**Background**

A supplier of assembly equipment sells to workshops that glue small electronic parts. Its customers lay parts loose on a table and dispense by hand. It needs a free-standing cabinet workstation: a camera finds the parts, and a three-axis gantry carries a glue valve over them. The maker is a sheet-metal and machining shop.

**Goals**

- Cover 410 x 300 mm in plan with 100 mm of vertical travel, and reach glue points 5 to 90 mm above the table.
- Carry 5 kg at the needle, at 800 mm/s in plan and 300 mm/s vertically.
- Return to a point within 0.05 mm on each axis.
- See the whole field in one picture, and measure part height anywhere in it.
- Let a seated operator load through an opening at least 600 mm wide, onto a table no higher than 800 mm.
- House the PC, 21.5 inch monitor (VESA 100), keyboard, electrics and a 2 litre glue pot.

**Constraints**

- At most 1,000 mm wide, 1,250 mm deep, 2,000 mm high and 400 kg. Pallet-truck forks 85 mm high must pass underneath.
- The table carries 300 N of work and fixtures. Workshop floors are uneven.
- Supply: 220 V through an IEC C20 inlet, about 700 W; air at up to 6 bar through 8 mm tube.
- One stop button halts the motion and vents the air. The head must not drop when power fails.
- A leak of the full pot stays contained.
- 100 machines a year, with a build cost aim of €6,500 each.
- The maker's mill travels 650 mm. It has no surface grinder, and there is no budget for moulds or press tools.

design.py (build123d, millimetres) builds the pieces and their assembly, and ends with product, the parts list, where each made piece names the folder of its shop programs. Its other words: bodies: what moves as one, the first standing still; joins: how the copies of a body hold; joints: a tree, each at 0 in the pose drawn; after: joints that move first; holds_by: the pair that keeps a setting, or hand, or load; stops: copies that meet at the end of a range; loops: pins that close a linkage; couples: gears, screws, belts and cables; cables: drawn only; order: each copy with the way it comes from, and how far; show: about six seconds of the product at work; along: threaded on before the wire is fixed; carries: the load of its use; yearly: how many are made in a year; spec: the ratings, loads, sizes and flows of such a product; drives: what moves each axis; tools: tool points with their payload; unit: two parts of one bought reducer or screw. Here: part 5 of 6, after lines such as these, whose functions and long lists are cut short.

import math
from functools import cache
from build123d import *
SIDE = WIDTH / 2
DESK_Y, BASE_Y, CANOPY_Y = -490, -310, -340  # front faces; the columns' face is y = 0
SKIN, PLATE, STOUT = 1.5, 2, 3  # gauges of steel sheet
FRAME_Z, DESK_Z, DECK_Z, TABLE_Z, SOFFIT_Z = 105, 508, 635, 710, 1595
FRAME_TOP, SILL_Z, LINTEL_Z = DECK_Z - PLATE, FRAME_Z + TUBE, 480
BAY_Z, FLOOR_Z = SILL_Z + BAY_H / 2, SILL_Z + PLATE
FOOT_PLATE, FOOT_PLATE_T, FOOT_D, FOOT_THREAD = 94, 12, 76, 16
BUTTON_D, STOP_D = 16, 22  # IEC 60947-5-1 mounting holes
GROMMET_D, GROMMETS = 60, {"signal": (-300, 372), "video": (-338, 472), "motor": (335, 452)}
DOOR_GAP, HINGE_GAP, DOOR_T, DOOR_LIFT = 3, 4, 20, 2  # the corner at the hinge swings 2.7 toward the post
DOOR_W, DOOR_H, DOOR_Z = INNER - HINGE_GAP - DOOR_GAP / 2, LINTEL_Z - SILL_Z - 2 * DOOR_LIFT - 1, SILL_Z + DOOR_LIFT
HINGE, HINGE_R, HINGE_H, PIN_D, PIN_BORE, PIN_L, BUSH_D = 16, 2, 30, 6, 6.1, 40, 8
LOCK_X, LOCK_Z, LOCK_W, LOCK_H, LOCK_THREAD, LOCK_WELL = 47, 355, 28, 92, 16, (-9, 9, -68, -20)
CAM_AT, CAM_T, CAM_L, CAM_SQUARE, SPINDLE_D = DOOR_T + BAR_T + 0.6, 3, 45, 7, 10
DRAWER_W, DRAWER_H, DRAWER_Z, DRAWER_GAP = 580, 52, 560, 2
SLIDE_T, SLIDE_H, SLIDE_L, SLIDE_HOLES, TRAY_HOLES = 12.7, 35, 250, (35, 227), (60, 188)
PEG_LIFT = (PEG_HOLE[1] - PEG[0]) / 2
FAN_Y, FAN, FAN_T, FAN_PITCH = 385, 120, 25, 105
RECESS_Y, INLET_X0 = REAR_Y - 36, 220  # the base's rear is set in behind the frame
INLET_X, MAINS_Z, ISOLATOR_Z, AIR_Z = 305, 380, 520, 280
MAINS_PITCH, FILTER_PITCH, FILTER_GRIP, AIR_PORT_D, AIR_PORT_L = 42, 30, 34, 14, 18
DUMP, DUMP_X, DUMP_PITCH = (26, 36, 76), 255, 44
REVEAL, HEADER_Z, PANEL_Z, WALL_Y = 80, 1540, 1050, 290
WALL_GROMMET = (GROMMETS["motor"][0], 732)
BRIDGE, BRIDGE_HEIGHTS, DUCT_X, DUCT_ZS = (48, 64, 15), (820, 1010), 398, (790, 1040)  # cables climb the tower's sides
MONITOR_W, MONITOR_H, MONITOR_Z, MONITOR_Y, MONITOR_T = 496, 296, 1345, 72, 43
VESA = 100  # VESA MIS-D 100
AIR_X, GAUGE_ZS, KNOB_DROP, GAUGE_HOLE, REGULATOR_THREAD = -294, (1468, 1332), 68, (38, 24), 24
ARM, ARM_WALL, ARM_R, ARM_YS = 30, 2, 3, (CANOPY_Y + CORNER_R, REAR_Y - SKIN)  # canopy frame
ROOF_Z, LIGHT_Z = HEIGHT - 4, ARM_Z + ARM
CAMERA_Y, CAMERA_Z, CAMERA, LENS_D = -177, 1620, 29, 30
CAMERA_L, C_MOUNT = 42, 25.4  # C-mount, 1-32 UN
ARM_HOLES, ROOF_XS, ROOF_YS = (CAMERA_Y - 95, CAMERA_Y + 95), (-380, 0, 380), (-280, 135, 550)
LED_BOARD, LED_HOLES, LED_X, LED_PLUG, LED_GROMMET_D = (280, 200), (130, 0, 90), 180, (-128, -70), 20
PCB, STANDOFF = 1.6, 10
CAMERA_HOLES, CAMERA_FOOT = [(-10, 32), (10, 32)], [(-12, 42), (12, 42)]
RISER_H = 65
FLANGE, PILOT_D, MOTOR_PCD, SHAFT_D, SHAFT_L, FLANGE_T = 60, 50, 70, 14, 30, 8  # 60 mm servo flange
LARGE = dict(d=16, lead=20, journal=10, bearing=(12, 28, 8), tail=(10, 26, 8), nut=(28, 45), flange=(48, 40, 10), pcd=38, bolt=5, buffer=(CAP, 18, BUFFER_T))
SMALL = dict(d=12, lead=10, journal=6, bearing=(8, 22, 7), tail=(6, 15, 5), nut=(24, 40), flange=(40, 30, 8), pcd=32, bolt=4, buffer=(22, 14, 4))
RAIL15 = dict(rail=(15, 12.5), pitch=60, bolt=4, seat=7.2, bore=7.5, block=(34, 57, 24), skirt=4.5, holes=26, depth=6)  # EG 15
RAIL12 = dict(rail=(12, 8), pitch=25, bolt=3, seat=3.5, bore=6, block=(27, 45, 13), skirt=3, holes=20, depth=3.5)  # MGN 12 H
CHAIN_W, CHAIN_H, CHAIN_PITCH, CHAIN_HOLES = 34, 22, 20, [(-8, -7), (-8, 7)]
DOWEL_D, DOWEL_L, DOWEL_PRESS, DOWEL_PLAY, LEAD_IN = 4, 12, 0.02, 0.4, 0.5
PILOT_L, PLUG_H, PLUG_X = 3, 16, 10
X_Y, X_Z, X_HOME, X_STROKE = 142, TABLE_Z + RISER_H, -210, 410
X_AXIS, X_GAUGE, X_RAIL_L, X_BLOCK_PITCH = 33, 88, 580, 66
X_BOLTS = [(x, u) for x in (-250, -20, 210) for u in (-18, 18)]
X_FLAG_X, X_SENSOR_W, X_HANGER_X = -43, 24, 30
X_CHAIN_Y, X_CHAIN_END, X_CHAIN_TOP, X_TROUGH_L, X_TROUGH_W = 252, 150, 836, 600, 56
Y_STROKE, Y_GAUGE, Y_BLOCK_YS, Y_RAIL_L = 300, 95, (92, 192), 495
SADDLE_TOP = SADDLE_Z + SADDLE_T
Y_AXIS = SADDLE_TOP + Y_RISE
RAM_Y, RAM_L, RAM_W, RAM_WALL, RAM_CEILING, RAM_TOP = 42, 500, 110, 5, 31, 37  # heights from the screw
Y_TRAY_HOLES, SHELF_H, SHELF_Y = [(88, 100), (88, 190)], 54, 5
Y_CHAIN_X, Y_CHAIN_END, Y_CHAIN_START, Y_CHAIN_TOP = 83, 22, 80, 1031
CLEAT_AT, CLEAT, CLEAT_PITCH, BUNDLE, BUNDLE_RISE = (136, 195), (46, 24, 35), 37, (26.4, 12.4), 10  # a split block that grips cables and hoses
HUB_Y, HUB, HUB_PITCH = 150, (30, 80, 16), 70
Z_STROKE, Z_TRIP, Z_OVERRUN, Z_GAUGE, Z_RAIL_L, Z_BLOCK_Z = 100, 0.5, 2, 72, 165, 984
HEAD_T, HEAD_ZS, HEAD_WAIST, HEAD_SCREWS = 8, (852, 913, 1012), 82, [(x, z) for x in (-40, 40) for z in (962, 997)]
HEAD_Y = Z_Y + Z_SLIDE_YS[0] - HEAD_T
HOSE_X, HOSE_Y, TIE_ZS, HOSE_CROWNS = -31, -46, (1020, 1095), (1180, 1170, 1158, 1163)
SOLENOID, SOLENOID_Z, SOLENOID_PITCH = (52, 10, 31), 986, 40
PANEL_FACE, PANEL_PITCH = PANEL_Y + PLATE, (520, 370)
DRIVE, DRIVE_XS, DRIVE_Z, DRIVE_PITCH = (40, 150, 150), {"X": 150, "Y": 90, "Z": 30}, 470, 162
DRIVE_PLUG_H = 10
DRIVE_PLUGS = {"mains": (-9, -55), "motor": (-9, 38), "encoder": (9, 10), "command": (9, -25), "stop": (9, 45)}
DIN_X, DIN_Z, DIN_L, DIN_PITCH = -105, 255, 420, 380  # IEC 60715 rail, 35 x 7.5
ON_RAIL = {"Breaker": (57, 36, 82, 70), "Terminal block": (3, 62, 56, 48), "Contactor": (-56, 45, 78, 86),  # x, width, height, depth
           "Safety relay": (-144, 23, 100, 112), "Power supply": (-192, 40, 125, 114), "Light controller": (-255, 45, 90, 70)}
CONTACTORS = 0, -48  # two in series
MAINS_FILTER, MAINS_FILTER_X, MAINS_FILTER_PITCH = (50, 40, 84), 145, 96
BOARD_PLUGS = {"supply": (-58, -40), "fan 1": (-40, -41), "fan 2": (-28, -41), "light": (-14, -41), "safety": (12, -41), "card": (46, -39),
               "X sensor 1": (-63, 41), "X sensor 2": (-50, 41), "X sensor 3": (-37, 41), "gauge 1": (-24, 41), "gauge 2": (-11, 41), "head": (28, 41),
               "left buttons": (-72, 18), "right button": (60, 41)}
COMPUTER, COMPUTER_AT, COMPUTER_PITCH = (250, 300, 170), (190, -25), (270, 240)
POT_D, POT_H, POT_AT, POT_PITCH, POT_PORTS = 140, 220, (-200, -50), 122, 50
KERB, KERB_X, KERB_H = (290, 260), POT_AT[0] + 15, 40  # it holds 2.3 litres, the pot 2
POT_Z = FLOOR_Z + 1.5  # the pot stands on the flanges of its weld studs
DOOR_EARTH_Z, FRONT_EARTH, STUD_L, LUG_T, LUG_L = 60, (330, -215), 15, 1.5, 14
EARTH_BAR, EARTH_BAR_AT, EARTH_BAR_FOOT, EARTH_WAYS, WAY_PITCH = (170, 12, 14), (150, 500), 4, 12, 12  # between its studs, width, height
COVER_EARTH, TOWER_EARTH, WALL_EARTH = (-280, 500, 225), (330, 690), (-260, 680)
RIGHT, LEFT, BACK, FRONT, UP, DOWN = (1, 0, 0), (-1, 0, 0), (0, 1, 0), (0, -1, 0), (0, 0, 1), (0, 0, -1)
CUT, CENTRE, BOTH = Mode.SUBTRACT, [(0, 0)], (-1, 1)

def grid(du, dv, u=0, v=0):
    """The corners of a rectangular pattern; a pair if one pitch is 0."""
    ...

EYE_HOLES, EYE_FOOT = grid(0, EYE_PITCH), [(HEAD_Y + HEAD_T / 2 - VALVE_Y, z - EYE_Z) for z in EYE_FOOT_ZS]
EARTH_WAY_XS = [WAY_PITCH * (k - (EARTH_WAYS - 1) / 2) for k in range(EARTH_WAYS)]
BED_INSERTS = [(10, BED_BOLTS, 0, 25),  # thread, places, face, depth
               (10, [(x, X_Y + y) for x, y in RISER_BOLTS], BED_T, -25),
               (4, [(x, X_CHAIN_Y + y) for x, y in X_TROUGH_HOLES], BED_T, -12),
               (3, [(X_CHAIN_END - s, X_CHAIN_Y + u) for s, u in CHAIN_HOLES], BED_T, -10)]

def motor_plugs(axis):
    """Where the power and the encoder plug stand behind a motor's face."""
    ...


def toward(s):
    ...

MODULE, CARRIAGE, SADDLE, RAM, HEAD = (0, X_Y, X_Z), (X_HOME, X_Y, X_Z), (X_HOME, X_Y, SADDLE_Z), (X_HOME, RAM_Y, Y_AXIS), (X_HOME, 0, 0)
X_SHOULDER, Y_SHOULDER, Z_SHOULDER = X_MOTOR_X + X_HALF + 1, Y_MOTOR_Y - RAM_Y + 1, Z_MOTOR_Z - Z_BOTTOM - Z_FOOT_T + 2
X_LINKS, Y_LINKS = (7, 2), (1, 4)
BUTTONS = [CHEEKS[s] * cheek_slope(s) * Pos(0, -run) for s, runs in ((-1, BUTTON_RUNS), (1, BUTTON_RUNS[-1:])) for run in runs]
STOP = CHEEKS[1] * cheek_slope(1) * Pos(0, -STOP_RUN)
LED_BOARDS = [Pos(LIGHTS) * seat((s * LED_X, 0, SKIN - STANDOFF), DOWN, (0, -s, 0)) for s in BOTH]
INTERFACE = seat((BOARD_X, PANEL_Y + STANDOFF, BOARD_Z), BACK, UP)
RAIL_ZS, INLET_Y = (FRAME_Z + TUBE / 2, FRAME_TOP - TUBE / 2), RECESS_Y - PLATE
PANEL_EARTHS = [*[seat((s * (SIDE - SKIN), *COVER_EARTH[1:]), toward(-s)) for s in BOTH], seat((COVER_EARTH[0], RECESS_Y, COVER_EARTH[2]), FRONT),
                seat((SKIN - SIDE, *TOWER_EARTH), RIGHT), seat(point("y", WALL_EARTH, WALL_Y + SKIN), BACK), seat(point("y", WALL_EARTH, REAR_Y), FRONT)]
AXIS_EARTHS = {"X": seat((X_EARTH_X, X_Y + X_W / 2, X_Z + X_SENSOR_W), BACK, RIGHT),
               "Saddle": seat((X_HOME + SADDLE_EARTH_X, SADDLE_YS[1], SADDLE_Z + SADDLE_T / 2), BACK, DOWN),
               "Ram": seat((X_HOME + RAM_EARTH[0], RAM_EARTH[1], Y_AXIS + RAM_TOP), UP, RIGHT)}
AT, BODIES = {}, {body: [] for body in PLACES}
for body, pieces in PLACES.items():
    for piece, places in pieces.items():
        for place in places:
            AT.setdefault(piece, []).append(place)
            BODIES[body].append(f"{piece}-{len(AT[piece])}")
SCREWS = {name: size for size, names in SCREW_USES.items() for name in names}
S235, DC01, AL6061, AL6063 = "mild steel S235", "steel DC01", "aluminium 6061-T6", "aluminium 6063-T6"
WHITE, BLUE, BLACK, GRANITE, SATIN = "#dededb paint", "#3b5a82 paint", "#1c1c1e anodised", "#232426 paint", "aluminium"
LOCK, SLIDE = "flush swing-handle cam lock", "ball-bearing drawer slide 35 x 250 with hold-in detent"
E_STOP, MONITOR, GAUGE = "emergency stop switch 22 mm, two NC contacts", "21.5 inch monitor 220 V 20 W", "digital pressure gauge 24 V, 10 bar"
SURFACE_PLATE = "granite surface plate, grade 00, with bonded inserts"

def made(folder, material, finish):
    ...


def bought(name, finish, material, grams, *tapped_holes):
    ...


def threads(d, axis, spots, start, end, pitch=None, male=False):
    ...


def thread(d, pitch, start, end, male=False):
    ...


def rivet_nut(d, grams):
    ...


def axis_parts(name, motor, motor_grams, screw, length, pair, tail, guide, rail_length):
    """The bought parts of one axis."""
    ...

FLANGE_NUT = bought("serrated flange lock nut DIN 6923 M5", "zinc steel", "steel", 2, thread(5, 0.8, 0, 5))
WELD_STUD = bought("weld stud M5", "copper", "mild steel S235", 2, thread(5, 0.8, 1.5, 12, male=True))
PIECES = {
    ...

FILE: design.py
    "Y ram": made("y_ram", AL6063, "aluminium"),
    "X end plate": made("x_end_plate", AL6061, "aluminium"),
    "X drive housing": made("x_drive_housing", AL6061, "aluminium"),
    "X carriage": made("x_carriage", AL6061, "aluminium"),
    "X nut block": made("x_nut_block", AL6061, "aluminium"),
    "Saddle": made("saddle", AL6061, "aluminium"),
    "Y nut block": made("y_nut_block", AL6061, "aluminium"),
    "Y drive housing": made("y_drive_housing", AL6061, "aluminium"),
    "Z plate": made("z_plate", AL6061, "aluminium"),
    "Z bearing cap": made("z_bearing_cap", AL6061, "aluminium"),
    "Z foot": made("z_foot", AL6061, "aluminium"),
    "Z drive housing": made("z_drive_housing", AL6061, BLACK),
    "Z slide": made("z_slide", AL6061, BLACK),
    "Head plate": made("head_plate", AL6061, BLACK),
    "X bearing cap": made("bearing_cap", AL6061, "aluminium"),
    "Y bearing cap": made("bearing_cap", AL6061, "aluminium"),
    "Valve clamp": made("valve_clamp", AL6061, "#2f7a5c anodised"),
    "Z cover": made("z_cover", "aluminium 5052-H32", "#f4f4f4 paint"),
    "X buffer": made("x_buffer", "rubber", "black rubber"),
    "Y front buffer": made("y_front_buffer", "rubber", "black rubber"),
    "Y rear buffer": made("y_rear_buffer", "rubber", "black rubber"),
    "Z buffer": made("z_buffer", "rubber", "black rubber"),
    # The stone supplier saws, laps and drills both granites to these sizes; they are bought to drawing, not from stock
    "Granite bed": bought(SURFACE_PLATE, GRANITE, "granite", 88000, *[t for d, spots, face, depth in BED_INSERTS for t in threads(d, "z", spots, face, face + depth)]),
    "Table insert": bought(SURFACE_PLATE, "stainless steel", "stainless steel", 20),
    "Granite riser": bought("granite parallel, grade 00, with bonded inserts", GRANITE, "granite", 20000, *threads(6, "z", X_BOLTS, RISER_H, RISER_H - 18)),
    "X chain fixed end": bought("X drag chain 18 x 30, fixed end", "black plastic", "PA6-GF30", 25),
    "X chain moving end": bought("X drag chain 18 x 30, moving end", "black plastic", "PA6-GF30", 9),
    "Y chain fixed end": bought("Y drag chain 18 x 30, fixed end", "black plastic", "PA6-GF30", 6),
    "Y chain moving end": bought("Y drag chain 18 x 30, moving end", "black plastic", "PA6-GF30", 16),
    "Cable cleat": bought("split strain-relief block for a drag chain 18 x 30", "black plastic", "PA6", 32),
    "Sensor hub": bought("M8 distribution block 24 V 4 A, 8 four-pole ports with two signals each", "black plastic", "PA6-GF30", 60),
    "Height sensor": bought("laser height sensor 24 V 1 W", "black plastic", "aluminium", 70, *threads(3, "x", EYE_HOLES, 0, -8)),
    "Dispense valve": bought("air-driven needle dispense valve that shuts without air, 7 bar", "stainless steel", "stainless steel", 260),
    "Needle": bought("Luer dispensing needle, 18 gauge", "#202020 plastic", "PP", 1),
    "Solenoid valve": bought("5/2 solenoid valve 24 V 1 W", "#e6e6e4 plastic", "aluminium", 55),
    "Hose tie": bought("hook-and-loop cable tie", "#f5a21b plastic", "PA6", 1),  # it grips the hoses, not the head, and rides with them
    **{f"{use} dowel": {"bought": f"ISO2338 {DOWEL_D}x{DOWEL_L}"} for use in ("Saddle", "X end", "Y housing", "Z plate", "Z housing", "Z foot")},
    **{f"{use} washer": {"bought": f"ISO7089 M{d}"} for use, d in (("Bed", 10), ("Riser", 10), ("Tower", 6))},
    "Levelling foot": bought("levelling foot M16 x 100", "chrome", "steel", 420, thread(FOOT_THREAD, 2, 45, 140, male=True)),
    "Foot pad": bought("levelling foot M16 x 100", "black rubber", "rubber", 50),
    "Earth stud": {"bought": f"STUD M5x{STUD_L}"},
    "Earth bar": bought("earth bar, 12 ways", "brass", "brass", 220),
    "Earth lug": bought("toothed ring lug M4", "zinc steel", "brass", 1.5),
    "Door earth stud": WELD_STUD,
    "Panel earth stud": WELD_STUD,
    "Pot stud": WELD_STUD,
    "Pot nut": FLANGE_NUT,
    "Panel earth nut": FLANGE_NUT,
    "Earth nut": FLANGE_NUT,
    "Door earth nut": FLANGE_NUT,
    "Deck grommet": bought("open grommet 60 x 2", "black rubber", "rubber", 8),
    "Tower grommet": bought("open grommet 60 x 1.5", "black rubber", "rubber", 8),
    "Light grommet": bought("open grommet 20 x 1.5", "black rubber", "rubber", 2),
    "Hinge bush": bought("flanged plain bush 6 x 8", "#d8d8d4 plastic", "acetal (POM)", 1),
    "Hinge pin": {"bought": f"ISO2338 {PIN_D}x{PIN_L}"},
    "Lock case": bought(LOCK, SATIN, "zinc", 90, *threads(LOCK_THREAD, "y", CENTRE, 0, DOOR_T, 1.5, male=True)),
    "Lock handle": bought(LOCK, SATIN, "zinc", 35, *threads(5, "y", CENTRE, CAM_AT + CAM_T - 0.3, CAM_AT - 8)),
    "Lock cam": made("lock_cam", S235, "zinc steel"),
    "Lock nut": {"bought": "ISO4035 M16x1.5"},
    "Drawer pull": bought("snap-in recessed pull 108", "aluminium", "aluminium", 25),
    "Pull end": bought("snap-in recessed pull 108", "black plastic", "PA6", 4),
    "Cover grip": bought("snap-in pocket grip 90 x 30", "black plastic", "PA6", 12),
    "Cover peg": bought("keyhole shoulder screw M4, neck 6 x 2.5", "zinc steel", "steel", 2, thread(4, 0.7, 0, -5, male=True)),
    "Slide channel": bought(SLIDE, "zinc steel", "steel", 130),
    "Slide bar": bought(SLIDE, "zinc steel", "steel", 150, *threads(4, "x", [(y, 0) for y in TRAY_HOLES], -SLIDE_T, -4)),
    "Keyboard": bought("cordless keyboard", "black plastic", "ABS", 400),
    "Mouse": bought("cordless mouse", "black plastic", "ABS", 80),
    "Push button": bought("flat two-pole push button switch 16 mm, 24 V 2 A", "stainless steel", "stainless steel", 18, thread(BUTTON_D, 1, 0, -14, male=True)),
    "Button nut": bought("panel nut M16x1", "chrome", "brass", 3, thread(BUTTON_D, 1, 0, 3)),
    "Emergency stop switch": bought(E_STOP, "#f2c200 plastic", "PA6", 35, thread(STOP_D, 1, 0, -14, male=True)),
    "Emergency stop button": bought(E_STOP, "#c8281a plastic", "PA6", 10),
    "Emergency stop bezel": bought(E_STOP, "black plastic", "PA6", 2),
    "Stop nut": bought("panel nut M22x1", "black plastic", "PA6", 2, thread(STOP_D, 1, 0, 5)),
    "Main switch nut": bought("panel nut M22x1", "black plastic", "PA6", 2, thread(STOP_D, 1, 0, 5)),
    "Monitor": bought(MONITOR, "#1e1e20 plastic", "ABS", 2400, *threads(4, "y", grid(VESA, VESA), MONITOR_T, MONITOR_T - 10)),
    "Monitor screen": bought(MONITOR, "#0b3f80 plastic", "glass", 450),
    "Pressure gauge": bought(GAUGE, "#e4e4e2 plastic", "PA6", 38),
    "Gauge readout": bought(GAUGE, "#7a1410 plastic", "PC", 1),
    "Regulator": bought("precision air regulator with reverse flow, 0 to 6 bar", "aluminium", "aluminium", 140, thread(REGULATOR_THREAD, 1, 0, 9, male=True)),
    "Regulator nut": bought("ring nut M24x1", "aluminium", "aluminium", 4, thread(REGULATOR_THREAD, 1, 0, 5)),
    "Camera": bought("5 megapixel USB camera with 2/3 inch imager, 5 V 3 W", "black paint", "aluminium", 80, thread(C_MOUNT, 0.794, 0, 6), *threads(3, "y", CAMERA_HOLES, CAMERA / 2, CAMERA / 2 - 5)),
    "Lens": bought("C-mount lens 12 mm, 2/3 inch format", "black paint", "aluminium", 70, thread(C_MOUNT, 0.794, 0, 4, male=True)),
    "Diffuser pillar": bought("hexagon pillar M4 x 30", "zinc steel", "steel", 10, thread(4, 0.7, 0, ARM)),
    **{f"{use} clinch nut": {"bought": "CLINCH M4"} for use in ("Tower", "Camera", "Hatch", "Panel", "Floor", "Rear", "Cleat")},
    **{f"{use} clinch nut": {"bought": "CLINCH M3"} for use in ("Inlet", "X hanger", "Y tray", "Y hanger")},
    "Roof rivet nut": rivet_nut(4, 1.2),
    "Light rivet nut": rivet_nut(4, 1.2),
    "Stay stud": {"bought": f"STUD M5x{STUD_L}"},
    "Stay sleeve": bought("spacer sleeve 5.2 x 7 x 5", "zinc steel", "steel", 0.7),
    "Stay nut": FLANGE_NUT,
    "Board standoff": {"bought": f"STANDOFF M3x{STANDOFF}"},
    "LED standoff": {"bought": f"STANDOFF M3x{STANDOFF}"},
    "Fan": bought("axial fan 120 mm 24 V 3 W", "black plastic", "PBT-GF30", 160),
    "Fan nut": {"bought": "ISO10511 M4"},
    "Servo drive": bought("AC servo drive 220 V, 2.8 A rated, 10 A peak, with safe torque off", "#303236 plastic", "PC", 800),
    "Mains filter": bought("mains filter 250 V 10 A", "zinc steel", "steel", 260),
    "Mounting rail": bought("DIN top-hat section 35 x 7.5", "zinc steel", "steel", 150),
    "Breaker": bought("two-pole circuit breaker 230 V 10 A", "#e8e8e8 plastic", "PA6", 220),
    "Terminal block": bought("terminal block for live, neutral and earth, 400 V 24 A", "#9a9c9e plastic", "PA6", 120),
    "Contactor": bought("contactor 230 V 12 A with mirror contact, coil 24 V", "#d0d2d4 plastic", "PA6", 480),
    "Safety relay": bought("two-channel safety relay 24 V with monitored reset and delayed contacts", "#f2c200 plastic", "PA6", 190),
    "Power supply": bought("power supply 220 V to 24 V 5 A", "aluminium", "PA6", 600),
    "Light controller": bought("two-channel LED dimmer 24 V 2 A", "black plastic", "PA6", 150),
    "Computer": bought("industrial PC with motion card, 220 V 120 W", "#2a2c30 paint", "steel", 6500),
    "Pressure pot": bought("glue pressure pot 2 l, 7 bar, with gauge, bleed and relief valve", "stainless steel", "stainless steel", 4500),
    "Mains inlet": bought("IEC C20 mains inlet 250 V 16 A", "black plastic", "PA6", 20),
    "Main switch": bought("two-pole isolator switch 250 V 20 A", "#c8281a plastic", "PA6", 110, thread(STOP_D, 1, 0, 10, male=True)),
    "Air filter": bought("air filter with shut-off, 10 bar", "aluminium", "aluminium", 180),
    "Dump valve": bought("3/2 solenoid dump valve 24 V 2 W, 10 bar, with silencer", "aluminium", "aluminium", 170, *threads(4, "y", grid(0, DUMP_PITCH), 0, -8)),
    **axis_parts("X", "AC servo motor 400 W, 1.27 N m, 3000 rpm, with 17-bit encoder", 1200, LARGE, X_SHOULDER, "angular contact ball bearing 7001", "BEARING 6000", RAIL15, X_RAIL_L),
    **axis_parts("Y", "AC servo motor 200 W, 0.64 N m, 3000 rpm, with 17-bit encoder", 800, LARGE, Y_SHOULDER, "angular contact ball bearing 7001", "BEARING 6000", RAIL15, Y_RAIL_L),
    **axis_parts("Z", "AC servo motor 200 W, 0.64 N m, 3000 rpm, with 17-bit encoder and brake 1.5 N m", 1200, SMALL, Z_SHOULDER, "angular contact ball bearing 708", "BEARING 696", RAIL12, Z_RAIL_L),
    **{name: {"bought": f"{standard} M{d}x{length}", **({"finish": "zinc steel"} if name in ("Head plate screw", "Wall screw") else {})}
       for name, (standard, d, length) in SCREWS.items()},
}


# ---------------------------------------------------------------- Joins and order of assembly
def copies(*names):
    """A copy's name stands for itself, a piece's name for all its copies."""
    return [c for n in names for c in ([f"{n}-{k + 1}" for k in range(len(AT[n]))] if n in AT else [n])]


def half(name, k):
    """The first (0) or the second (1) half of a piece's copies, mostly the left and the right ones."""
    count = len(AT[name]) // 2
    return copies(name)[k * count:(k + 1) * count]


def join(how, one, *others):
    return [[a, b, how] for a in copies(one) for b in copies(*others)]


SIDES = (0, "Left", -1), (1, "Right", 1)
CLINCHED = {"Cabinet floor": ["Floor clinch nut"], "Inlet panel": ["Rear clinch nut", "Inlet clinch nut"], "Backplate": ["Panel clinch nut"],
            "Desk floor": copies("Hatch clinch nut")[:4], "Right tower side": copies("Hatch clinch nut")[4:],
            "X chain hanger": ["X hanger clinch nut"], "Y chain tray": ["Y tray clinch nut", "Cleat clinch nut"], "Y chain hanger": ["Y hanger clinch nut"]}
JOINS = [
    # MIG fillets on the tubes, stitch welds on the sheet, capacitor-discharge welds under the pot's studs and the earth studs of doors, covers and tower
    *[[f"{end} foot plate-{k + 1}", post, "weld"] for k in (0, 1) for end, post in zip(("Front", "Rear"), half("Post", k))],
    *join("weld", "Door rail", "Post-1", "Post-3"), *join("weld", "Cross rail-2", "Post-1", "Post-3"),
    *join("weld", "Cross rail-1", "Post-2", "Post-4"), *join("weld", "Cross rail-3", "Post-2", "Post-4"),
    *join("weld", "Bed beam", "Top rail"), *join("weld", "Cabinet floor", "Side rail", "Door rail-1", "Cross rail-1"),
    *join("weld", "Pot kerb", "Cabinet floor"), *join("weld", "Pot kerb-1", "Pot kerb-2"), *join("weld", "Pot stud", "Cabinet floor"),
    *join("weld", "Mullion", "Door rail"), *join("weld", "Panel upright", "Cabinet floor", "Bed beam-2"),
    *[[f"Cover strip-{k}", f"Post-{n}", "weld"] for k, n in enumerate((1, 2, 3, 4, 2), 1)],
    *join("weld", "Inlet panel", "Post-4", "Cross rail-1", "Cross rail-3"), *join("press", "Earth stud", "Cabinet floor"),
    *join("weld", "Deck", "Top rail", "Cross rail-2", "Cross rail-3", "Bed beam", "Desk band"), *join("weld", "Desk floor", "Desk band", "Door rail-2"),
    *join("weld", "Drawer runner", "Desk floor", "Cross rail-2"), *join("weld", "Drawer front", "Drawer tray"),
    *join("weld", "Monitor bracket", "Monitor panel"), *join("weld", "Soffit", "Monitor panel", "Canopy arm", "Canopy band"),
    *join("weld", "Canopy tie", "Canopy arm"), *join("weld", "Canopy band", "Canopy back", "Roof bar"),
    *[j for k, name, _ in SIDES for j in (
        *join("weld", f"Side rail-{k + 1}", *half("Post", k)), *join("weld", f"Top rail-{k + 1}", *half("Post", k)),
        *join("weld", f"{name} cheek wall", "Deck", f"{name} cheek top"),
        *join("weld", f"{name} tower side", "Monitor panel", "Wall bar", "Soffit", *half("Tower foot", k)),
        *join("weld", f"{name} door", *half("Hinge block", k), *half("Door earth stud", k)),
        *[[nut, f"{name} tower side-1", "press"] for nut in half("Tower clinch nut", k)],
        *join("press", f"Stay stud-{k + 1}", "Cabinet floor"), *join("press", f"Stay stud-{k + 3}", f"{name} door"),
        *join("crimp", f"Canopy arm-{k + 1}", *half("Light rivet nut", k)),
        *[[bush, f"Door rail-{k + 1}", "press"] for bush in half("Hinge bush", k)])],
    *[[stud, panel, "weld"] for stud, panel in zip(copies("Panel earth stud"), copies("Side cover", "Rear cover", "Left tower side", "Rear wall", "Tower back"))],
    *[[grip, panel, "snap"] for grip, panel in zip(copies("Cover grip"), copies("Side cover", "Rear cover", "Tower back", "Tower back"))],
    *join("weld", "Left tower side", *copies("Cable bridge")[:4]), *join("weld", "Right tower side", *copies("Cable bridge")[4:]),
    *[[nut, f"Roof bar-{k // len(ROOF_XS) + 1}", "crimp"] for k, nut in enumerate(copies("Roof rivet nut"))],
    *[j for sheet, nuts in CLINCHED.items() for j in join("press", sheet, *nuts)],
    *join("press", "Board standoff", "Backplate"), *join("press", "LED standoff", "Light tray"), *join("press", "Camera clinch nut", "Light tray"),
    *join("press", "Saddle dowel", "X carriage"), *join("press", "X end dowel", "X base"), *join("press", "Y housing dowel", "Y drive housing"),
    *join("press", "Z plate dowel", "Y ram"), *join("press", "Z housing dowel", "Z drive housing"), *join("press", "Z foot dowel", "Z foot"),
    *join("press", "Needle", "Dispense valve"),  # a Luer taper, drawn tight by its lock thread
    *join("snap", "Deck grommet", "Deck"), *join("snap", "Tower grommet-1", "Rear wall"), *join("snap", "Tower grommet-2", "Soffit"),
    *join("snap", "Light grommet", "Light tray"), *join("snap", "Pull end", "Drawer front"), *join("snap", "Pressure gauge", "Monitor panel"),
    *[j for name in ON_RAIL for j in join("snap", name, "Mounting rail")],
    *join("rests", "Keyboard", "Drawer tray"), *join("rests", "Mouse", "Drawer tray"),
    *join("glue", "X end plate", *half("X buffer", 0)), *join("glue", "X drive housing", *half("X buffer", 1)),
    *join("glue", "Y front buffer", "Z plate"), *join("glue", "Y rear buffer", "Y bearing cap"),
    *join("glue", "Z buffer-1", "Z bearing cap"), *join("glue", "Z buffer-2", "Z foot"), *join("glue", "Table insert", "Granite bed"),
    *[j for a in "XYZ" for j in join("clamp", f"{a} coupling", f"{a} motor shaft", f"{a} ball screw")],
    *join("clamp", "Valve clamp", "Dispense valve"),
]


def first(*names):
    return {"put": copies(*names)}


def put(way, travel, *names):
    return {"put": copies(*names), "from": way, "travel": travel}


def each(way, travel, *names):
    return [put(way, travel, name) for name in names]


def led(path, *names):
    return {"put": copies(*names), "path": path}


def group(name, *steps):
    return {"group": name, "steps": list(steps)}


def clinched(sheet, way):
    """A sheet with its nuts pressed in."""
    return group(sheet, first(sheet), put(way, 20, *CLINCHED[sheet]))


def against(way):
    return tuple(-v for v in way)


def spindle(a, to_motor, holder, housing, *buffer):
    """A ball screw with its nut holder and its fixed bearing, built on the bench. On Z the nut is run back to reach the cap's screws."""
    run_back = {copy: [-60 * v for v in to_motor] for copy in copies(holder, f"{a} ball nut", f"{a} nut screw")}
    return group(f"{a} spindle", first(f"{a} ball screw", f"{a} ball nut"), put(to_motor, 600, holder), put(against(to_motor), 150, f"{a} nut screw"),
                 *each(to_motor, 70, *buffer, f"{a} bearing cap"), *[put(to_motor, 60, f"{a} bearing inner ring-{k}", f"{a} bearing outer ring-{k}") for k in (2, 1)],
                 put(to_motor, 60, housing), put(to_motor, 70, f"{a} lock nut"),
                 {**put(against(to_motor), 30, f"{a} cap screw"), **({"aside": run_back} if a == "Z" else {})})


def tail(a, way):
    return put(way, 30, f"{a} tail bearing inner ring", f"{a} tail bearing outer ring"), put(way, 30, f"{a} circlip")


def motor(a, way):
    return put(way, 60, f"{a} motor", f"{a} motor shaft"), put(way, 130, f"{a} motor screw")


CHEEK_UP = tuple(STOP.z_axis.direction)
ORDER = [
    # Base weldment
    first("Post"), put(DOWN, 30, "Front foot plate", "Rear foot plate"), put(UP, 600, "Side rail"), put(UP, 600, "Door rail-1", "Cross rail-1"),
    group("floor", first("Cabinet floor"), put(DOWN, 30, "Earth stud", "Floor clinch nut", *half("Stay stud", 0)), put(UP, 30, "Pot stud")),
    *each(UP, 600, "@floor", "Pot kerb-1", "Pot kerb-2", "Mullion", "Door rail-2"),
    put(UP, 80, "Top rail"), put(UP, 80, "Cross rail-2", "Cross rail-3", "Bed beam"), put(UP, 500, "Panel upright"),
    put(LEFT, 30, "Cover strip-1", "Cover strip-2"), put(RIGHT, 30, "Cover strip-3", "Cover strip-4"),
    clinched("Inlet panel", FRONT), put(BACK, 60, "Cover strip-5"), put(BACK, 60, "@Inlet panel"),
    clinched("Desk floor", UP), *each(FRONT, 300, "@Desk floor", "Drawer runner", "Desk band"), put(UP, 30, "Deck"),
    *each(UP, 100, "Left cheek wall", "Right cheek wall", "Left cheek top", "Right cheek top"),
    put(DOWN, 80, "Levelling foot", "Foot pad"), put(UP, 30, "Earth bar"),
    put(UP, 30, "Deck grommet", "Earth nut", *half("Hinge bush", 0)), put(DOWN, 30, *half("Hinge bush", 1)),
    put(CHEEK_UP, 60, "Push button"), put(CHEEK_UP, 60, "Emergency stop switch", "Emergency stop button", "Emergency stop bezel"),
    put(against(CHEEK_UP), 50, "Button nut", "Stop nut"),
    # Granite and X axis
    put(UP, 100, "Bed pad"), put(UP, 100, "Granite bed", "Table insert"), *each(DOWN, 100, "Bed washer", "Bed bolt"),
    *each(UP, 100, "Granite riser", "Riser washer", "Riser bolt"), group("X base", first("X base"), put(LEFT, 20, "X end dowel")),
    *each(UP, 100, "@X base", "X base bolt", "X rail", "X rail screw"), put(LEFT, 200, "X guide block"),
    *[group(end, first(end), put(way, travel, *half("X buffer", k))) for k, end, way, travel in ((0, "X end plate", RIGHT, 20), (1, "X drive housing", LEFT, 70))],
    spindle("X", RIGHT, "X nut block", "@X drive housing"), *each(UP, 80, "@X spindle", "X housing screw", "X carriage"),
    put(UP, 50, "X block screw", "X nut block screw", "Saddle dowel"), put(RIGHT, 50, "X coupling"), put(LEFT, 40, "@X end plate"),
    *[put(toward(s), 40, *half("X end screw", k)) for k, _, s in SIDES],
    *tail("X", LEFT), *motor("X", RIGHT), *each(UP, 50, "X coupling screw", "X cover", "X cover screw"),
    *each(UP, 150, "X chain trough", "X trough screw", "X chain fixed end", "X fixed end screw"),
    *each(BACK, 30, "X sensor", "X sensor screw", "Earth lug-1", "Earth screw-1"),
    # Y and Z axes, built on the bench
    spindle("Y", BACK, "Y nut block", "Y drive housing", "Y rear buffer"), spindle("Z", UP, "Z slide", "Z drive housing", "Z buffer-1"),
    group("Z foot", first("Z foot"), put(UP, 20, "Z buffer-2")), group("Z plate", first("Z plate"), put(BACK, 20, "Y front buffer")),
    group("arm", first("Y ram"), *each(DOWN, 40, "Y rail", "Y rail screw"), put(FRONT, 200, "Y guide block", "Z plate dowel"), put(DOWN, 80, "@Y spindle"),
          put(UP, 30, "Y housing dowel", "Y housing screw"), put(BACK, 100, "Y coupling"), *motor("Y", BACK), put(DOWN, 50, "Y coupling screw"),
          *each(FRONT, 40, "@Z plate", "Z plate screw"), *tail("Y", FRONT), *each(FRONT, 30, "Z rail", "Z rail screw"), put(DOWN, 180, "Z guide block"),
          put(FRONT, 80, "@Z spindle"), put(FRONT, 60, "Z block screw"), put(BACK, 30, "Z housing dowel", "Z housing screw"), *tail("Z", DOWN),
          put(DOWN, 30, "@Z foot"), put(BACK, 30, "Z foot dowel", "Z foot screw"), put(UP, 60, "Z coupling"), *motor("Z", UP), put(FRONT, 50, "Z coupling screw"),
          put(DOWN, 40, "Grease gutter"), put(BACK, 20, "Gutter screw-1"), put(DOWN, 20, "Gutter screw-2", "Gutter screw-3"),
          put(DOWN, 50, "Saddle"), put(DOWN, 30, "Y block screw", "Y nut block screw"),
          *each(UP, 100, "Y flag", "Y flag screw", "Y sensor", "Sensor hub", "Sensor hub screw", "Earth lug-3", "Earth screw-3"), put(LEFT, 40, "Y sensor screw"),
          *each(RIGHT, 40, "Z sensor", "Z sensor screw"), put(FRONT, 70, "Z flag"), put(RIGHT, 30, "Z flag screw")),
    *each(UP, 250, "@arm", "Saddle screw"),
    group("X hanger", first("X chain hanger"), put(UP, 30, "X hanger clinch nut"), *each(DOWN, 40, "X chain moving end", "X moving end screw")),
    put(LEFT, 200, "X flag"), *each(BACK, 400, "@X hanger", "X hanger screw", "X flag screw", "Earth lug-2", "Earth screw-2"),
    group("tray", first("Y chain tray"), put(DOWN, 20, *CLINCHED["Y chain tray"]), *each(UP, 70, "Cable cleat", "Cleat screw", "Y chain fixed end", "Y fixed end screw")),
    put(RIGHT, 150, "@tray"), put(UP, 100, "Y tray screw"),
    clinched("Y chain hanger", DOWN), *each(BACK, 30, "@Y chain hanger", "Y hanger screw"), *each(UP, 200, "Y chain moving end", "Y moving end screw"),
    # Head
    *each(FRONT, 100, "Z cover", "Head plate", "Head plate screw", "Solenoid valve", "Solenoid screw", "Valve clamp"),
    led([(0, 0, -40), (0, -500, 0)], "Dispense valve"), *each(FRONT, 100, "Clamp screw", "Hose tie"),
    *[put(toward(s), 30, *half("Z cover screw", k)) for k, _, s in SIDES], put(DOWN, 30, "Needle"),
    *[step for k, name, s in SIDES for step in (
        group(f"{name} height sensor", first(*half("Height sensor bracket", k)), put(toward(s), 20, *half("Height sensor", k)),
              put(toward(-s), 20, *half("Height sensor screw", k))),
        put(toward(s), 60, f"@{name} height sensor"), put(toward(s), 60, *half("Height bracket screw", k)))],
    # Tower: it is lowered over the finished axes, with the ram run forward
    group("left side", first("Left tower side"), put(FRONT, 20, *half("Tower clinch nut", 0)), put(RIGHT, 100, "Panel earth stud-4", *copies("Cable bridge")[:4]),
          put(RIGHT, 100, "Panel earth nut-4")),
    group("right side", first("Right tower side"), put(FRONT, 20, *half("Tower clinch nut", 1)), put(LEFT, 100, *CLINCHED["Right tower side"], *copies("Cable bridge")[4:])),
    group("rear wall", first("Rear wall"), *each(BACK, 30, "Panel earth stud-5", "Panel earth nut-5")),
    group("tower", first("Monitor panel"), put(BACK, 250, "Monitor bracket"), put(LEFT, 100, "@left side"), put(RIGHT, 100, "@right side"),
          put(DOWN, 450, "Wall bar", "Tower foot"), put(UP, 30, "Soffit"), put(UP, 50, "Canopy arm"),
          *each(UP, 220, "Canopy tie", "Canopy band", "Canopy back"), put(UP, 220, "Light rivet nut"), *each(UP, 50, "Roof bar", "Roof rivet nut"),
          put(DOWN, 450, "@rear wall"), put(FRONT, 30, "Wall screw"), put(BACK, 30, "Tower grommet-1"), put(UP, 220, "Tower grommet-2")),
    {**put(UP, 600, "@tower"), "aside": {copy: [0, -Y_STROKE, 0] for body in ("ram", "Y rotor", "Z rotor", "head") for copy in BODIES[body]}},
    *[led([(0, 0, -100), (100 * s, -80, 0)], *half(piece, k)) for piece in ("Tower washer", "Tower bolt") for k, _, s in SIDES],
    # Monitor, air controls, lights and camera
    put(FRONT, 130, "Monitor", "Monitor screen"), put(FRONT, 130, "Pressure gauge", "Gauge readout"), put(BACK, 520, "Monitor screw", "Regulator"), put(FRONT, 100, "Regulator nut"),
    group("lights", first("Light tray"), put(DOWN, 20, "Camera clinch nut", "Diffuser pillar"), put(UP, 40, "LED standoff", "Pillar screw", "Light grommet"),
          *each(DOWN, 50, "LED board", "LED board screw"), *each(UP, 60, "Camera bracket", "Camera bracket screw", "Camera"), put(BACK, 30, "Camera screw"), put(DOWN, 40, "Lens")),
    *[led([(0, 0, 60), (0, 90, 0), (0, 0, 200)], name) for name in ("@lights", "Light tray screw")], *each(DOWN, 40, "Diffuser", "Diffuser screw"), *each(UP, 30, "Roof", "Roof screw"),
    # Electrics
    group("panel", first("Backplate"), put(FRONT, 20, "Board standoff", "Panel clinch nut"), put(BACK, 200, "Servo drive", "Mains filter", "Mounting rail", "Interface board"),
          put(BACK, 200, "Panel screw", "Board screw"), put(BACK, 200, *ON_RAIL)),
    *each(BACK, 350, "@panel", "Backplate screw"), led([(0, -40, 0), (-200, 0, 0), (0, 200, 0)], "Main switch", "Dump valve"),
    put(BACK, 70, "Main switch nut", "Air filter", "Mains inlet"), put(BACK, 60, "Inlet screw", "Air filter screw", "Dump valve screw"),
    led([(0, 0, KERB_H + 3), (0, -600, 0)], "Computer", "Pressure pot"), led([(0, 0, 30), (0, -600, 0)], "Floor screw"),
    *[led([(0, 0, KERB_H + 20), (20 * s, 0, 0), (0, -600, 0)], *half("Pot nut", k)) for k, _, s in SIDES],
    # Drawer, doors and covers
    put(FRONT, 300, "Slide channel"), *[put(toward(-s), 30, *half("Slide screw", k)) for k, _, s in SIDES],
    group("drawer", first("Drawer tray"), put(FRONT, 20, "Drawer front"), put(FRONT, 30, "Drawer pull", "Pull end"),
          *[step for k, _, s in SIDES for step in (put(toward(s), 30, *half("Slide bar", k)), put(toward(-s), 30, *half("Tray screw", k)))], put(UP, 60, "Keyboard", "Mouse")),
    put(FRONT, 300, "@drawer"),
    *[step for k, name, s in SIDES for step in (
        group(f"{name} door", first(f"{name} door"), put(BACK, 30, *half("Hinge block", k), *half("Door earth stud", k)), put(DOWN, 30, f"Stay stud-{k + 3}"),
              put(FRONT, 40, *half("Lock case", k), *half("Lock handle", k)), put(BACK, 40, *half("Lock nut", k), *half("Door earth nut", k))),
        put(FRONT, 170, f"@{name} door"), *[led([(0, 0, lift), (0, 70, 0), (150 * s, 0, 0)], pin) for pin, lift in zip(half("Hinge pin", k), (50, -50))],
        *[led([(0, 60, 0), (450 * s, 0, 0)], *half(piece, k)) for piece in ("Hinge set screw", "Lock cam", "Cam screw")],
        *[led([(0, 0, 260), (0, 80, 0), (450 * s, 0, 0)], *pieces) for pieces in (copies("Stay sleeve")[k::2], half("Door stay", k), copies("Stay nut")[k::2])],
        group(f"{name} cover", first(*half("Side cover", k)), put(toward(-s), 30, *half("Fan", k), f"Panel earth stud-{k + 1}"),
              put(toward(s), 40, *half("Fan screw", k), f"Cover grip-{k + 1}"),
              put(toward(-s), 40, *half("Fan nut", k), f"Panel earth nut-{k + 1}")),
        put(toward(s), 30, *copies("Cover peg")[2 * k:2 * k + 2]), led([(0, 0, PEG_LIFT), (50 * s, 0, 0)], f"@{name} cover"), put(toward(s), 30, *half("Side cover screw", k)))],
    group("rear cover", first("Rear cover"), *each(FRONT, 30, "Panel earth stud-3", "Panel earth nut-3"), put(BACK, 30, "Cover grip-3")),
    group("tower back", first("Tower back"), *each(FRONT, 30, "Panel earth stud-6", "Panel earth nut-6"), put(BACK, 30, "Cover grip-4", "Cover grip-5")),
    put(BACK, 60, *half("Cover peg", 1)), *[led([(0, 0, PEG_LIFT), (0, 60, 0)], name) for name in ("@rear cover", "@tower back")],
    put(BACK, 60, "Rear cover screw", "Tower back screw"),
    put(DOWN, 30, *copies("Hatch cover")[:2]), put(DOWN, 30, *copies("Hatch screw")[:4]), put(RIGHT, 30, "Hatch cover-3"), put(RIGHT, 30, *copies("Hatch screw")[4:]),
]


# ---------------------------------------------------------------- Cables and hoses
def way(body, *corners, r=20):
    """Points and headings along straight runs between corners, with bends of radius r."""
    spots = [Vector(c) for c in corners]
    runs = [b - a for a, b in zip(spots, spots[1:])]
    room = [run.length / (1 if k in (0, len(runs) - 1) else 2) for k, run in enumerate(runs)]
    marks = [(spots[0], runs[0])]
    for k, (a, b) in enumerate(zip(runs, runs[1:])):
        reach = min(r * math.tan(math.radians(a.get_angle(b)) / 2), room[k], room[k + 1])
        marks += [(spots[k + 1] - a.normalized() * reach, a), (spots[k + 1] + b.normalized() * reach, b)]
    return sweep_through(body, *marks, (spots[-1], runs[-1]))


def sweep_through(body, *marks, origin=(0, 0, 0)):
    return [[body, [round(v, 2) for v in Vector(spot) + origin], [round(v, 3) for v in Vector(heading).normalized()]] for spot, heading in marks]


def lane(offset, *corners):
    """The corners of a run that keeps an offset from the middle of its bundle."""
    spots, offset = [Vector(c) for c in corners], Vector(offset)
    ways = [(b - a).normalized() for a, b in zip(spots, spots[1:])]
    out = [spots[0] + offset]
    for spot, a, b in zip(spots[1:], ways, [*ways[1:], ways[-1]]):
        lean = offset.dot(b) / (1 + a.dot(b))
        out.append(spot + offset - a * lean)
        offset -= (a + b) * lean
    return out


def walk(start, *moves):
    """Corners from a start; each move sets one or more of x, y and z."""
    out = [tuple(start)]
    for move in moves:
        spot = tuple(move.get(k, v) for k, v in zip("xyz", out[-1]))
        if math.dist(spot, out[-1]) > 0.1:
            out.append(spot)
    return out


def to(spot, axes="xyz"):
    return {k: v for k, v in zip("xyz", spot) if k in axes}


def cable(d, finish, *parts):
    marks = [m for part in parts for m in part]
    return {"d": d, "finish": finish, "through": [m for k, m in enumerate(marks) if not k or math.dist(m[1], marks[k - 1][1]) > 0.5]}


def wire(d, finish, start, *moves, body="frame"):
    return cable(d, finish, way(body, *walk(start, *moves), r=4 * d))


def terminal(name, dx=0, end=1):
    """A terminal on top of (1) or under (-1) a device on the backplate."""
    x, _, h, _ = ON_RAIL.get(name) or (MAINS_FILTER_X, 0, MAINS_FILTER[2], 0)
    return x + dx, PANEL_FACE + 24, DIN_Z + end * h / 2


def jumper(finish, a, b, z):
    return wire(4, finish, a, {"z": z}, to(b, "x"), to(b))


def drive_plug(axis, name, dz=0):
    x, z = DRIVE_PLUGS[name]
    return DRIVE_XS[axis] + x, PANEL_FACE + DRIVE[1] + DRIVE_PLUG_H, DRIVE_Z + z + dz


def board_plug(name, dy=0):
    x, y = BOARD_PLUGS[name]
    return tuple((INTERFACE * Pos(x, y + dy, PCB)).position)


def port(k, z):
    """A socket in the computer's back."""
    return COMPUTER_AT[0] + 40 + 15 * k, COMPUTER_AT[1] + COMPUTER[1] / 2, FLOOR_Z + z


def motor_plug(axis, k, front=True):
    """Where the power (0) or encoder (1) cable leaves a motor's plug: toward the shaft, or straight out."""
    x, z = (-PLUG_X, PLUG_X)[k], motor_plugs(axis)[k]
    return tuple((AT[f"{axis} motor"][0] * Pos(x, FLANGE / 2 + PLUG_H - 4 * front, z + 6.5 * front)).position)


def rise(name, dx=0, dy=0):
    return GROMMETS[name][0] + dx, GROMMETS[name][1] + dy


POWER, SIGNAL, ENCODER, EARTH, AIR, GLUE = "black rubber", "#8c8e92 plastic", "#303034 plastic", "#8db600 plastic", "#a4a8ae plastic", "#c4c6c8 plastic"
LIVE, PLUS, CHAIN = "#6b3e26 plastic", "#1f4fa8 plastic", "black plastic"
LANES = {"Y motor": (-9.6, -3), "Z motor": (-3.2, -3), "air": (3.2, -3), "glue": (9.6, -3), "Y encoder": (-6.4, 3), "Z encoder": (0, 3), "signals": (6.4, 3),
         "Saddle earth": (11.5, 3), "Ram earth": (-11.5, 3)}  # across, up
X_LOW, X_HIGH = TABLE_Z + SKIN + CHAIN_H / 2, X_CHAIN_TOP - CHAIN_H / 2
Y_LOW, Y_HIGH = SADDLE_TOP + SHELF_H + CHAIN_H / 2, Y_CHAIN_TOP - CHAIN_H / 2
RAM_RUN, HUB_END, TRAY_RUN = Y_AXIS + RAM_TOP + 9, HUB[1] / 2 - 10, SADDLE_TOP + PLATE + BUNDLE_RISE


def x_loop(across, up):
    """From the X chain's fixed links round its bend to the moving links."""
    r, y, z, end = (X_HIGH - X_LOW) / 2 - up, X_CHAIN_Y + across, (X_HIGH + X_LOW) / 2, X_HOME + X_HANGER_X - X_LINKS[1] * CHAIN_PITCH
    return (way("frame", (X_CHAIN_END - X_LINKS[0] * CHAIN_PITCH, y, z - r), (end - r, y, z - r), (end - r, y, z), r=r)
            + sweep_through("carriage", ((end, y, z + r), RIGHT)))


def y_loop(across, up):
    r, x, z, end = (Y_HIGH - Y_LOW) / 2 - up, X_HOME + Y_CHAIN_X + across, (Y_HIGH + Y_LOW) / 2, RAM_Y + Y_CHAIN_START + Y_LINKS[1] * CHAIN_PITCH
    return (way("carriage", (x, Y_CHAIN_END + Y_LINKS[0] * CHAIN_PITCH, z - r), (x, end + r, z - r), (x, end + r, z), r=r)
            + sweep_through("ram", ((x, end, z + r), FRONT)))


def to_carriage(name, start, *moves):
    """From the cabinet through the rear wall and the X chain."""
    (across, up), (x, y) = LANES[name], GROMMETS["motor"]
    loop = x_loop(across, up)
    run = lane((0, across, up), (loop[0][1][0], X_CHAIN_Y, X_LOW), (x, X_CHAIN_Y, X_LOW), (x, y, X_LOW), (x, y, start[2]))[::-1]
    return way("frame", *walk(start, *moves, to(run[0], "y"), to(run[0], "x")), *run[1:]) + loop


def to_ram(name, finish, source, moves, *rest, d=6):
    """In one length from its source through the X chain, the cleat and the Y chain, and on by the moves."""
    (across, up), lead, loop = LANES[name], to_carriage(name, *source), y_loop(*LANES[name])
    past = CLEAT_AT[1] - CLEAT[1]
    tray = walk((lead[-1][1][0], X_CHAIN_Y, X_HIGH), {"x": X_HOME + 60}, {"x": X_HOME + 88, "z": TRAY_RUN}, {"x": X_HOME + CLEAT_AT[0]}, {"y": past},
                {"x": X_HOME + Y_CHAIN_X, "y": past - CLEAT_AT[0] + Y_CHAIN_X}, {"y": SHELF_Y - 15}, {"z": Y_LOW}, to(loop[0][1], "y"))
    return cable(d, finish, lead, way("carriage", *lane((0, across, -up), *tray)), loop, way("ram", *walk(loop[-1][1], *moves)), *rest)

def over_the_head(k):
    """The loop that rises right of the Z cover and comes down its front, through the two ties."""
    dx, dy = ((-3.1, -1.2), (3.1, -1.2), (0, 3.2), (0, -4.9))[k]
    crown = HOSE_CROWNS[k]
    return (sweep_through("ram", ((65, 19 + 7 * k, 1107), (-0.15, -0.5, 0.85)), ((6, HOSE_Y + 6, crown), (-1, -0.25, 0)), origin=HEAD)
            + sweep_through("head", *[((HOSE_X + dx, HOSE_Y + dy, z + s * 7), DOWN) for z, s in zip(TIE_ZS[::-1], (1, -1))], origin=HEAD))


def by_the_wall(name, x):
    """Moves that take a rising cable aside through its two bridges, and back."""
    aside = x - GROMMETS[name][0] + math.copysign(DUCT_X, x)
    return {"z": DUCT_ZS[0] - 40}, {"x": aside, "z": DUCT_ZS[0]}, {"z": DUCT_ZS[1]}, {"x": x, "z": DUCT_ZS[1] + 40}


def to_canopy(d, finish, start, moves, dx, dy, end):
    """Up through the deck and the soffit, and down onto the camera or a light."""
    x, y = rise("video", dx, dy)
    return wire(d, finish, start, *moves, {"y": y}, {"x": x}, *by_the_wall("video", x), {"z": LIGHT_Z + 80 + dy / 2}, to(end, "xy"), to(end))


def to_monitor(start, moves, s):
    """The monitor's mains lead (-1) or its video cable (1)."""
    x, y = rise("video", 8 * s)
    return wire(6, POWER, start, *moves, {"y": y}, {"x": x}, *by_the_wall("video", x), {"z": MONITOR_Z - 70}, {"x": 100 * s, "y": 200}, {"y": MONITOR_Y + MONITOR_T})


def to_tower(d, finish, start, moves, dx, dy, *rest):
    x, y = rise("signal", dx, dy)
    return wire(d, finish, start, *moves, {"y": y}, {"x": x}, *rest)


def to_air_controls(d, finish, start, moves, dx, dy, *rest):
    return to_tower(d, finish, start, moves, dx, dy, *by_the_wall("signal", rise("signal", dx)[0]), *rest)


def from_earth_bar(k):
    """A way of the bar, and the move that lifts its conductor clear of the others."""
    return (EARTH_BAR_AT[0] + EARTH_WAY_XS[k], EARTH_BAR_AT[1], FLOOR_Z + EARTH_BAR[2] - 2), {"z": FLOOR_Z + 45 + 6 * min(k, EARTH_WAYS - 1 - k)}


def stud_tip(k, out=0):
    return tuple((PANEL_EARTHS[k] * Pos(0, 0, 12 + out)).position)


def lug_end(name, out=0):
    return tuple((AXIS_EARTHS[name] * Pos(0, LUG_L + out, 2)).position)


def bond_to_tower(k, dx, dy, *rest):
    start, lift = from_earth_bar(k)
    return to_tower(3, EARTH, start, [lift, {"x": rise("signal", dx)[0]}], dx, dy, *rest)


def hub(dx, end):
    return X_HOME + dx, HUB_Y + end * HUB_END, RAM_RUN


def from_cheek(d, control, depth, x, *moves):
    start = tuple((control * Pos(0, 0, -depth)).position)
    return wire(d, SIGNAL, start, {"z": DRAWER_Z + 55}, {"x": x, "z": DRAWER_Z}, *moves)


SOLENOID_FACE, REGULATOR_BACK, GAUGE_BACK = HEAD_Y + HEAD_T - SOLENOID[1], REVEAL + SKIN + 42, REVEAL + 30
POT_AIR, POT_GLUE = ((POT_AT[0] + s * POT_PORTS / 2, POT_AT[1], POT_Z + POT_H + 18) for s in BOTH)
DUMP_Y = INLET_Y - DUMP[1] / 2
SWITCH_IN, SWITCH_OUT = ((INLET_X + s * 10, INLET_Y - 24, ISOLATOR_Z - 23) for s in (1, -1))

# Supply rails
#   220 V AC, 10 A: inlet, isolator, breaker, filter, terminal block; from there the computer (120 W), the monitor (20 W) and the 24 V supply.
#   220 V AC drive rail, 12 A: through both contactors in series to the three drives (2.8 A rated, 10 A peak each), 1.5 mm2.
#   Earth: from the inlet to the bar on the floor, which has a way each for the terminal block, the three covers of the base, the tower,
#     its rear wall and its back, the X base, the saddle and the ram. Each door has a stud of its own in the floor.
#   24 V DC, 5 A, from the power supply: safety relay, contactor coils and dump valve 0.7 A, interface board 2 A behind its 3 A fuse.
#   A cord with several cores (live, neutral and earth; plus and minus; a motor's phases) is drawn as one cable
# Loads and inputs
#   X motor (2.8 A, 8.4 A peak) and encoder: drive 1, by two fixed cables through the rear wall.
#   Y motor (1.5 A, 4.5 A peak) and encoder: drive 2, by two unbroken cables through the X chain and the Y chain.
#   Z motor (1.5 A, 4.5 A peak) and encoder: drive 3, likewise. Its brake (0.3 A) is output Q3 of the board, by the signal cable and the sensor hub.
#   Solenoid valve (0.05 A): output Q2. Y and Z slot sensors, height sensors: board inputs. All by the sensor hub and the signal cable.
#     The right height sensor's lead joins the left one's at its plug, and takes the second signal of that port.
#     The hub's pins 1 and 3 are the unswitched 24 V and ground; brake and solenoid valve lie between pin 2, the safety relay's 24 V, and pin 4.
#   X slot sensors, two pressure gauges, five buttons: board inputs, each by its own lead. The board passes them to the motion card.
#   LED boards (0.6 A each): output Q1, through the dimmer. Fans (0.13 A each): the board's 24 V. Camera: USB from the computer.
#   The stop button opens both channels of the safety relay. At once that brakes the drives by their stop inputs and takes 24 V off the Z brake,
#     the solenoid valve and the dump valve; 0.2 s later it opens the drives' safe torque off and drops both contactors.
#   The relay pulls in again only when the reset button's second pole is pressed and let go, and both contactors' mirror contacts are shut.
# Air: filter, dump valve, two regulators with their gauges; the upper feeds the solenoid valve, the lower the glue pot, whose relief valve opens at 6.5 bar.
#   Without 24 V the dump valve vents both. The glue hose has no joint from pot to valve; a new one is drawn in by the old, with the cleat slackened.
CABLES = [
    # Mains and earth
    wire(7, POWER, (INLET_X, RECESS_Y - 24, MAINS_Z), {"y": 465}, {"z": ISOLATOR_Z - 90}, {**to(SWITCH_IN, "xy"), "z": ISOLATOR_Z - 50}, to(SWITCH_IN)),
    wire(7, POWER, SWITCH_OUT, {"z": 450}, {"x": 235}, {"z": 365}, {"x": terminal("Breaker")[0], "y": 400}, to(terminal("Breaker"), "y"), to(terminal("Breaker"))),
    jumper(LIVE, terminal("Breaker", 0, -1), terminal("Mains filter", 0, -1), 185),
    jumper(LIVE, terminal("Mains filter"), terminal("Terminal block", 26), 322),
    jumper(LIVE, terminal("Terminal block", -26, -1), terminal("Contactor", 12, -1), 194),
    jumper(LIVE, terminal("Contactor", -2), terminal("Contactor", CONTACTORS[1] + 12), 316),
    jumper(LIVE, terminal("Terminal block", -14, -1), terminal("Power supply", 0, -1), 172),
    wire(4, EARTH, *from_earth_bar(11), {"x": INLET_X - 10}, {"z": MAINS_Z}, {"y": RECESS_Y - 24}),
    wire(4, EARTH, *from_earth_bar(5), {"y": 460}, {"x": terminal("Terminal block", 26)[0], "y": 360, "z": 192}, to(terminal("Terminal block"), "y"), to(terminal("Terminal block", 26, -1))),
    *[wire(3, EARTH, *from_earth_bar(n), {"x": s * 270, "y": 520 + 4 * k}, {"z": 330}, to(stud_tip(k, 16), "xy"), to(stud_tip(k), "z"), to(stud_tip(k)))
      for k, (n, s) in enumerate(((0, -1), (10, 1), (1, -1)))],  # a loop lets each cover come off
    bond_to_tower(2, -16, -8, {"z": TOWER_EARTH[1]}, {"x": -360, "y": TOWER_EARTH[0]}, to(stud_tip(3))),
    bond_to_tower(3, -8, -16, {"z": WALL_EARTH[1]}, to(stud_tip(4, 20)), to(stud_tip(4))),
    bond_to_tower(4, -18, 2, {"z": WALL_EARTH[1] + 110}, to(stud_tip(5, 20), "xy"), to(stud_tip(5), "z"), to(stud_tip(5))),
    wire(3, EARTH, *from_earth_bar(6), to(rise("motor", -18, 8)), {"z": WALL_GROMMET[1] + 4}, {"y": 232}, to(lug_end("X"), "z"), to(lug_end("X", 12)), to(lug_end("X"))),
    cable(3, EARTH, to_carriage("Saddle earth", *from_earth_bar(7)),
          way("carriage", *walk(x_loop(*LANES["Saddle earth"])[-1][1], to(lug_end("Saddle"), "x"), to(lug_end("Saddle"), "y"), to(lug_end("Saddle"))), r=12)),
    to_ram("Ram earth", EARTH, from_earth_bar(8), [to(lug_end("Ram"), "y"), to(lug_end("Ram", 25), "x"), to(lug_end("Ram"), "z"), to(lug_end("Ram"))], d=3),
    *[cable(3, EARTH, way(f"{name.lower()} door", *walk((s * FRONT_EARTH[0], BASE_Y + SKIN + 12, DOOR_Z + DOOR_EARTH_Z), {"y": BASE_Y + 25})),
            sweep_through("frame", ((s * FRONT_EARTH[0], BASE_Y + 70, DOOR_Z + 100), BACK), ((s * FRONT_EARTH[0], FRONT_EARTH[1], SILL_Z + STUD_L), DOWN))) for _, name, s in SIDES],
    *[wire(5, POWER, terminal("Contactor", CONTACTORS[1] + 14 - 14 * k, -1), {"z": 182 + 6 * k}, {"y": 440}, to(drive_plug(a, "mains"), "x"), to(drive_plug(a, "mains"), "z"), to(drive_plug(a, "mains")))
      for k, a in enumerate("XYZ")],
    wire(6, POWER, terminal("Terminal block", 8, -1), {"z": 202}, {"y": 380}, to(port(0, 45), "x"), to(port(0, 45))),
    to_monitor(terminal("Terminal block"), [{"z": 350}], -1),
    # 24 V and the stop circuit
    jumper(PLUS, terminal("Power supply", 12), terminal("Safety relay", -7), 338),
    *[jumper(PLUS, terminal("Safety relay", 4.5 + 4.5 * k), terminal("Contactor", dx + 12 - 24 * k), 334 - 8 * k) for k, dx in enumerate(CONTACTORS)],  # coil and mirror contact
    wire(5, PLUS, terminal("Power supply", -10), {"z": 350}, {"x": board_plug("supply")[0], "y": 305, "z": 400}, to(board_plug("supply"), "z"), to(board_plug("supply"))),
    wire(4, PLUS, terminal("Safety relay", 0, -1), {"z": 184}, {"y": 395}, to(board_plug("safety"), "x"), to(board_plug("safety"), "z"), to(board_plug("safety"))),
    wire(4, PLUS, terminal("Light controller", 14), {"z": 345}, {"x": board_plug("light")[0], "y": 305, "z": 400}, to(board_plug("light"), "z"), to(board_plug("light"))),
    from_cheek(5, STOP, 42, 365, {"y": 290}, {"z": 352}, {"x": 330, "y": 340}, to(terminal("Safety relay"), "x"), to(terminal("Safety relay"), "y"), to(terminal("Safety relay"))),
    from_cheek(3, BUTTONS[2] * Pos(-4, 0, 0), 26, -349, {"y": 340}, {"z": 380}, to(terminal("Safety relay"), "x"), {"z": terminal("Safety relay")[2]}),  # reset
    *[wire(4, PLUS, Vector(terminal("Safety relay", 6, -1)) + (0, 20 + 12 * k, 0), {"z": 178 - 5 * k}, {"y": 468}, to(drive_plug(a, "stop"), "x"), to(drive_plug(a, "stop"), "z"),
           to(drive_plug(a, "stop"))) for k, a in enumerate("ZYX")],
    wire(4, PLUS, terminal("Safety relay", -6, -1), {"z": 180}, {"y": 480}, {"z": AIR_Z + 75}, {"x": DUMP_X, "y": DUMP_Y}, {"z": AIR_Z + DUMP[2] / 2}),
    *[from_cheek(3, button, 26, -353 - 5 * k, {"y": 305 + 5 * k}, to(board_plug("left buttons"), "x"), to(board_plug("left buttons", 4.5 - 3 * k), "z"), to(board_plug("left buttons"), "y"))
      for k, button in enumerate(BUTTONS[:4])],
    from_cheek(3, BUTTONS[4], 26, 355, {"y": 200}, {"y": 320, "z": DRAWER_Z + 12}, to(board_plug("right button"), "x"), to(board_plug("right button"), "z"), to(board_plug("right button"))),
    *[wire(3, POWER, board_plug(f"fan {k + 1}"), {"y": y}, {"z": 290}, {"x": s * (SIDE - 70)}, {"y": FAN_Y + 40, "z": BAY_Z - 54}, {"x": s * (SIDE - SKIN - FAN_T)})
      for k, (s, y) in enumerate(((1, 480), (-1, 380)))],
    # Computer, monitor, camera, lights and gauges
    *[wire(6, SIGNAL, port(1 + k, 100 + 8 * k), {"y": 456}, to(drive_plug(a, "command"), "x"), to(drive_plug(a, "command"), "z"), to(drive_plug(a, "command"))) for k, a in enumerate("XYZ")],
    wire(7, SIGNAL, port(4, 80), {"y": 415}, to(board_plug("card"), "x"), to(board_plug("card"), "z"), to(board_plug("card"))),
    to_monitor(port(0, 150), [], 1),
    to_canopy(5, POWER, port(1, 160), [], 0, 18, (0, CAMERA_Y, CAMERA_Z + CAMERA_L)),
    *[to_canopy(4, PLUS, terminal("Light controller", -14 * k), [{"z": 362 + 8 * k}], 6 * s, -14, tuple((board * Pos(*LED_PLUG)).position)) for (k, _, s), board in zip(SIDES, LED_BOARDS)],
    *[to_air_controls(3, SIGNAL, board_plug(f"gauge {k + 1}"), [], 14, -8 - 6 * k, {"z": z + 5}, {"y": GAUGE_BACK}) for k, z in enumerate(GAUGE_ZS)],
    # Air: from the filter through the dump valve to both regulators, from each to its gauge, and from the lower to the glue pot
    wire(8, AIR, (INLET_X, RECESS_Y - AIR_PORT_L, AIR_Z), {"y": INLET_Y - DUMP[1] - 28}, {"x": DUMP_X}, {"y": INLET_Y - DUMP[1]}),
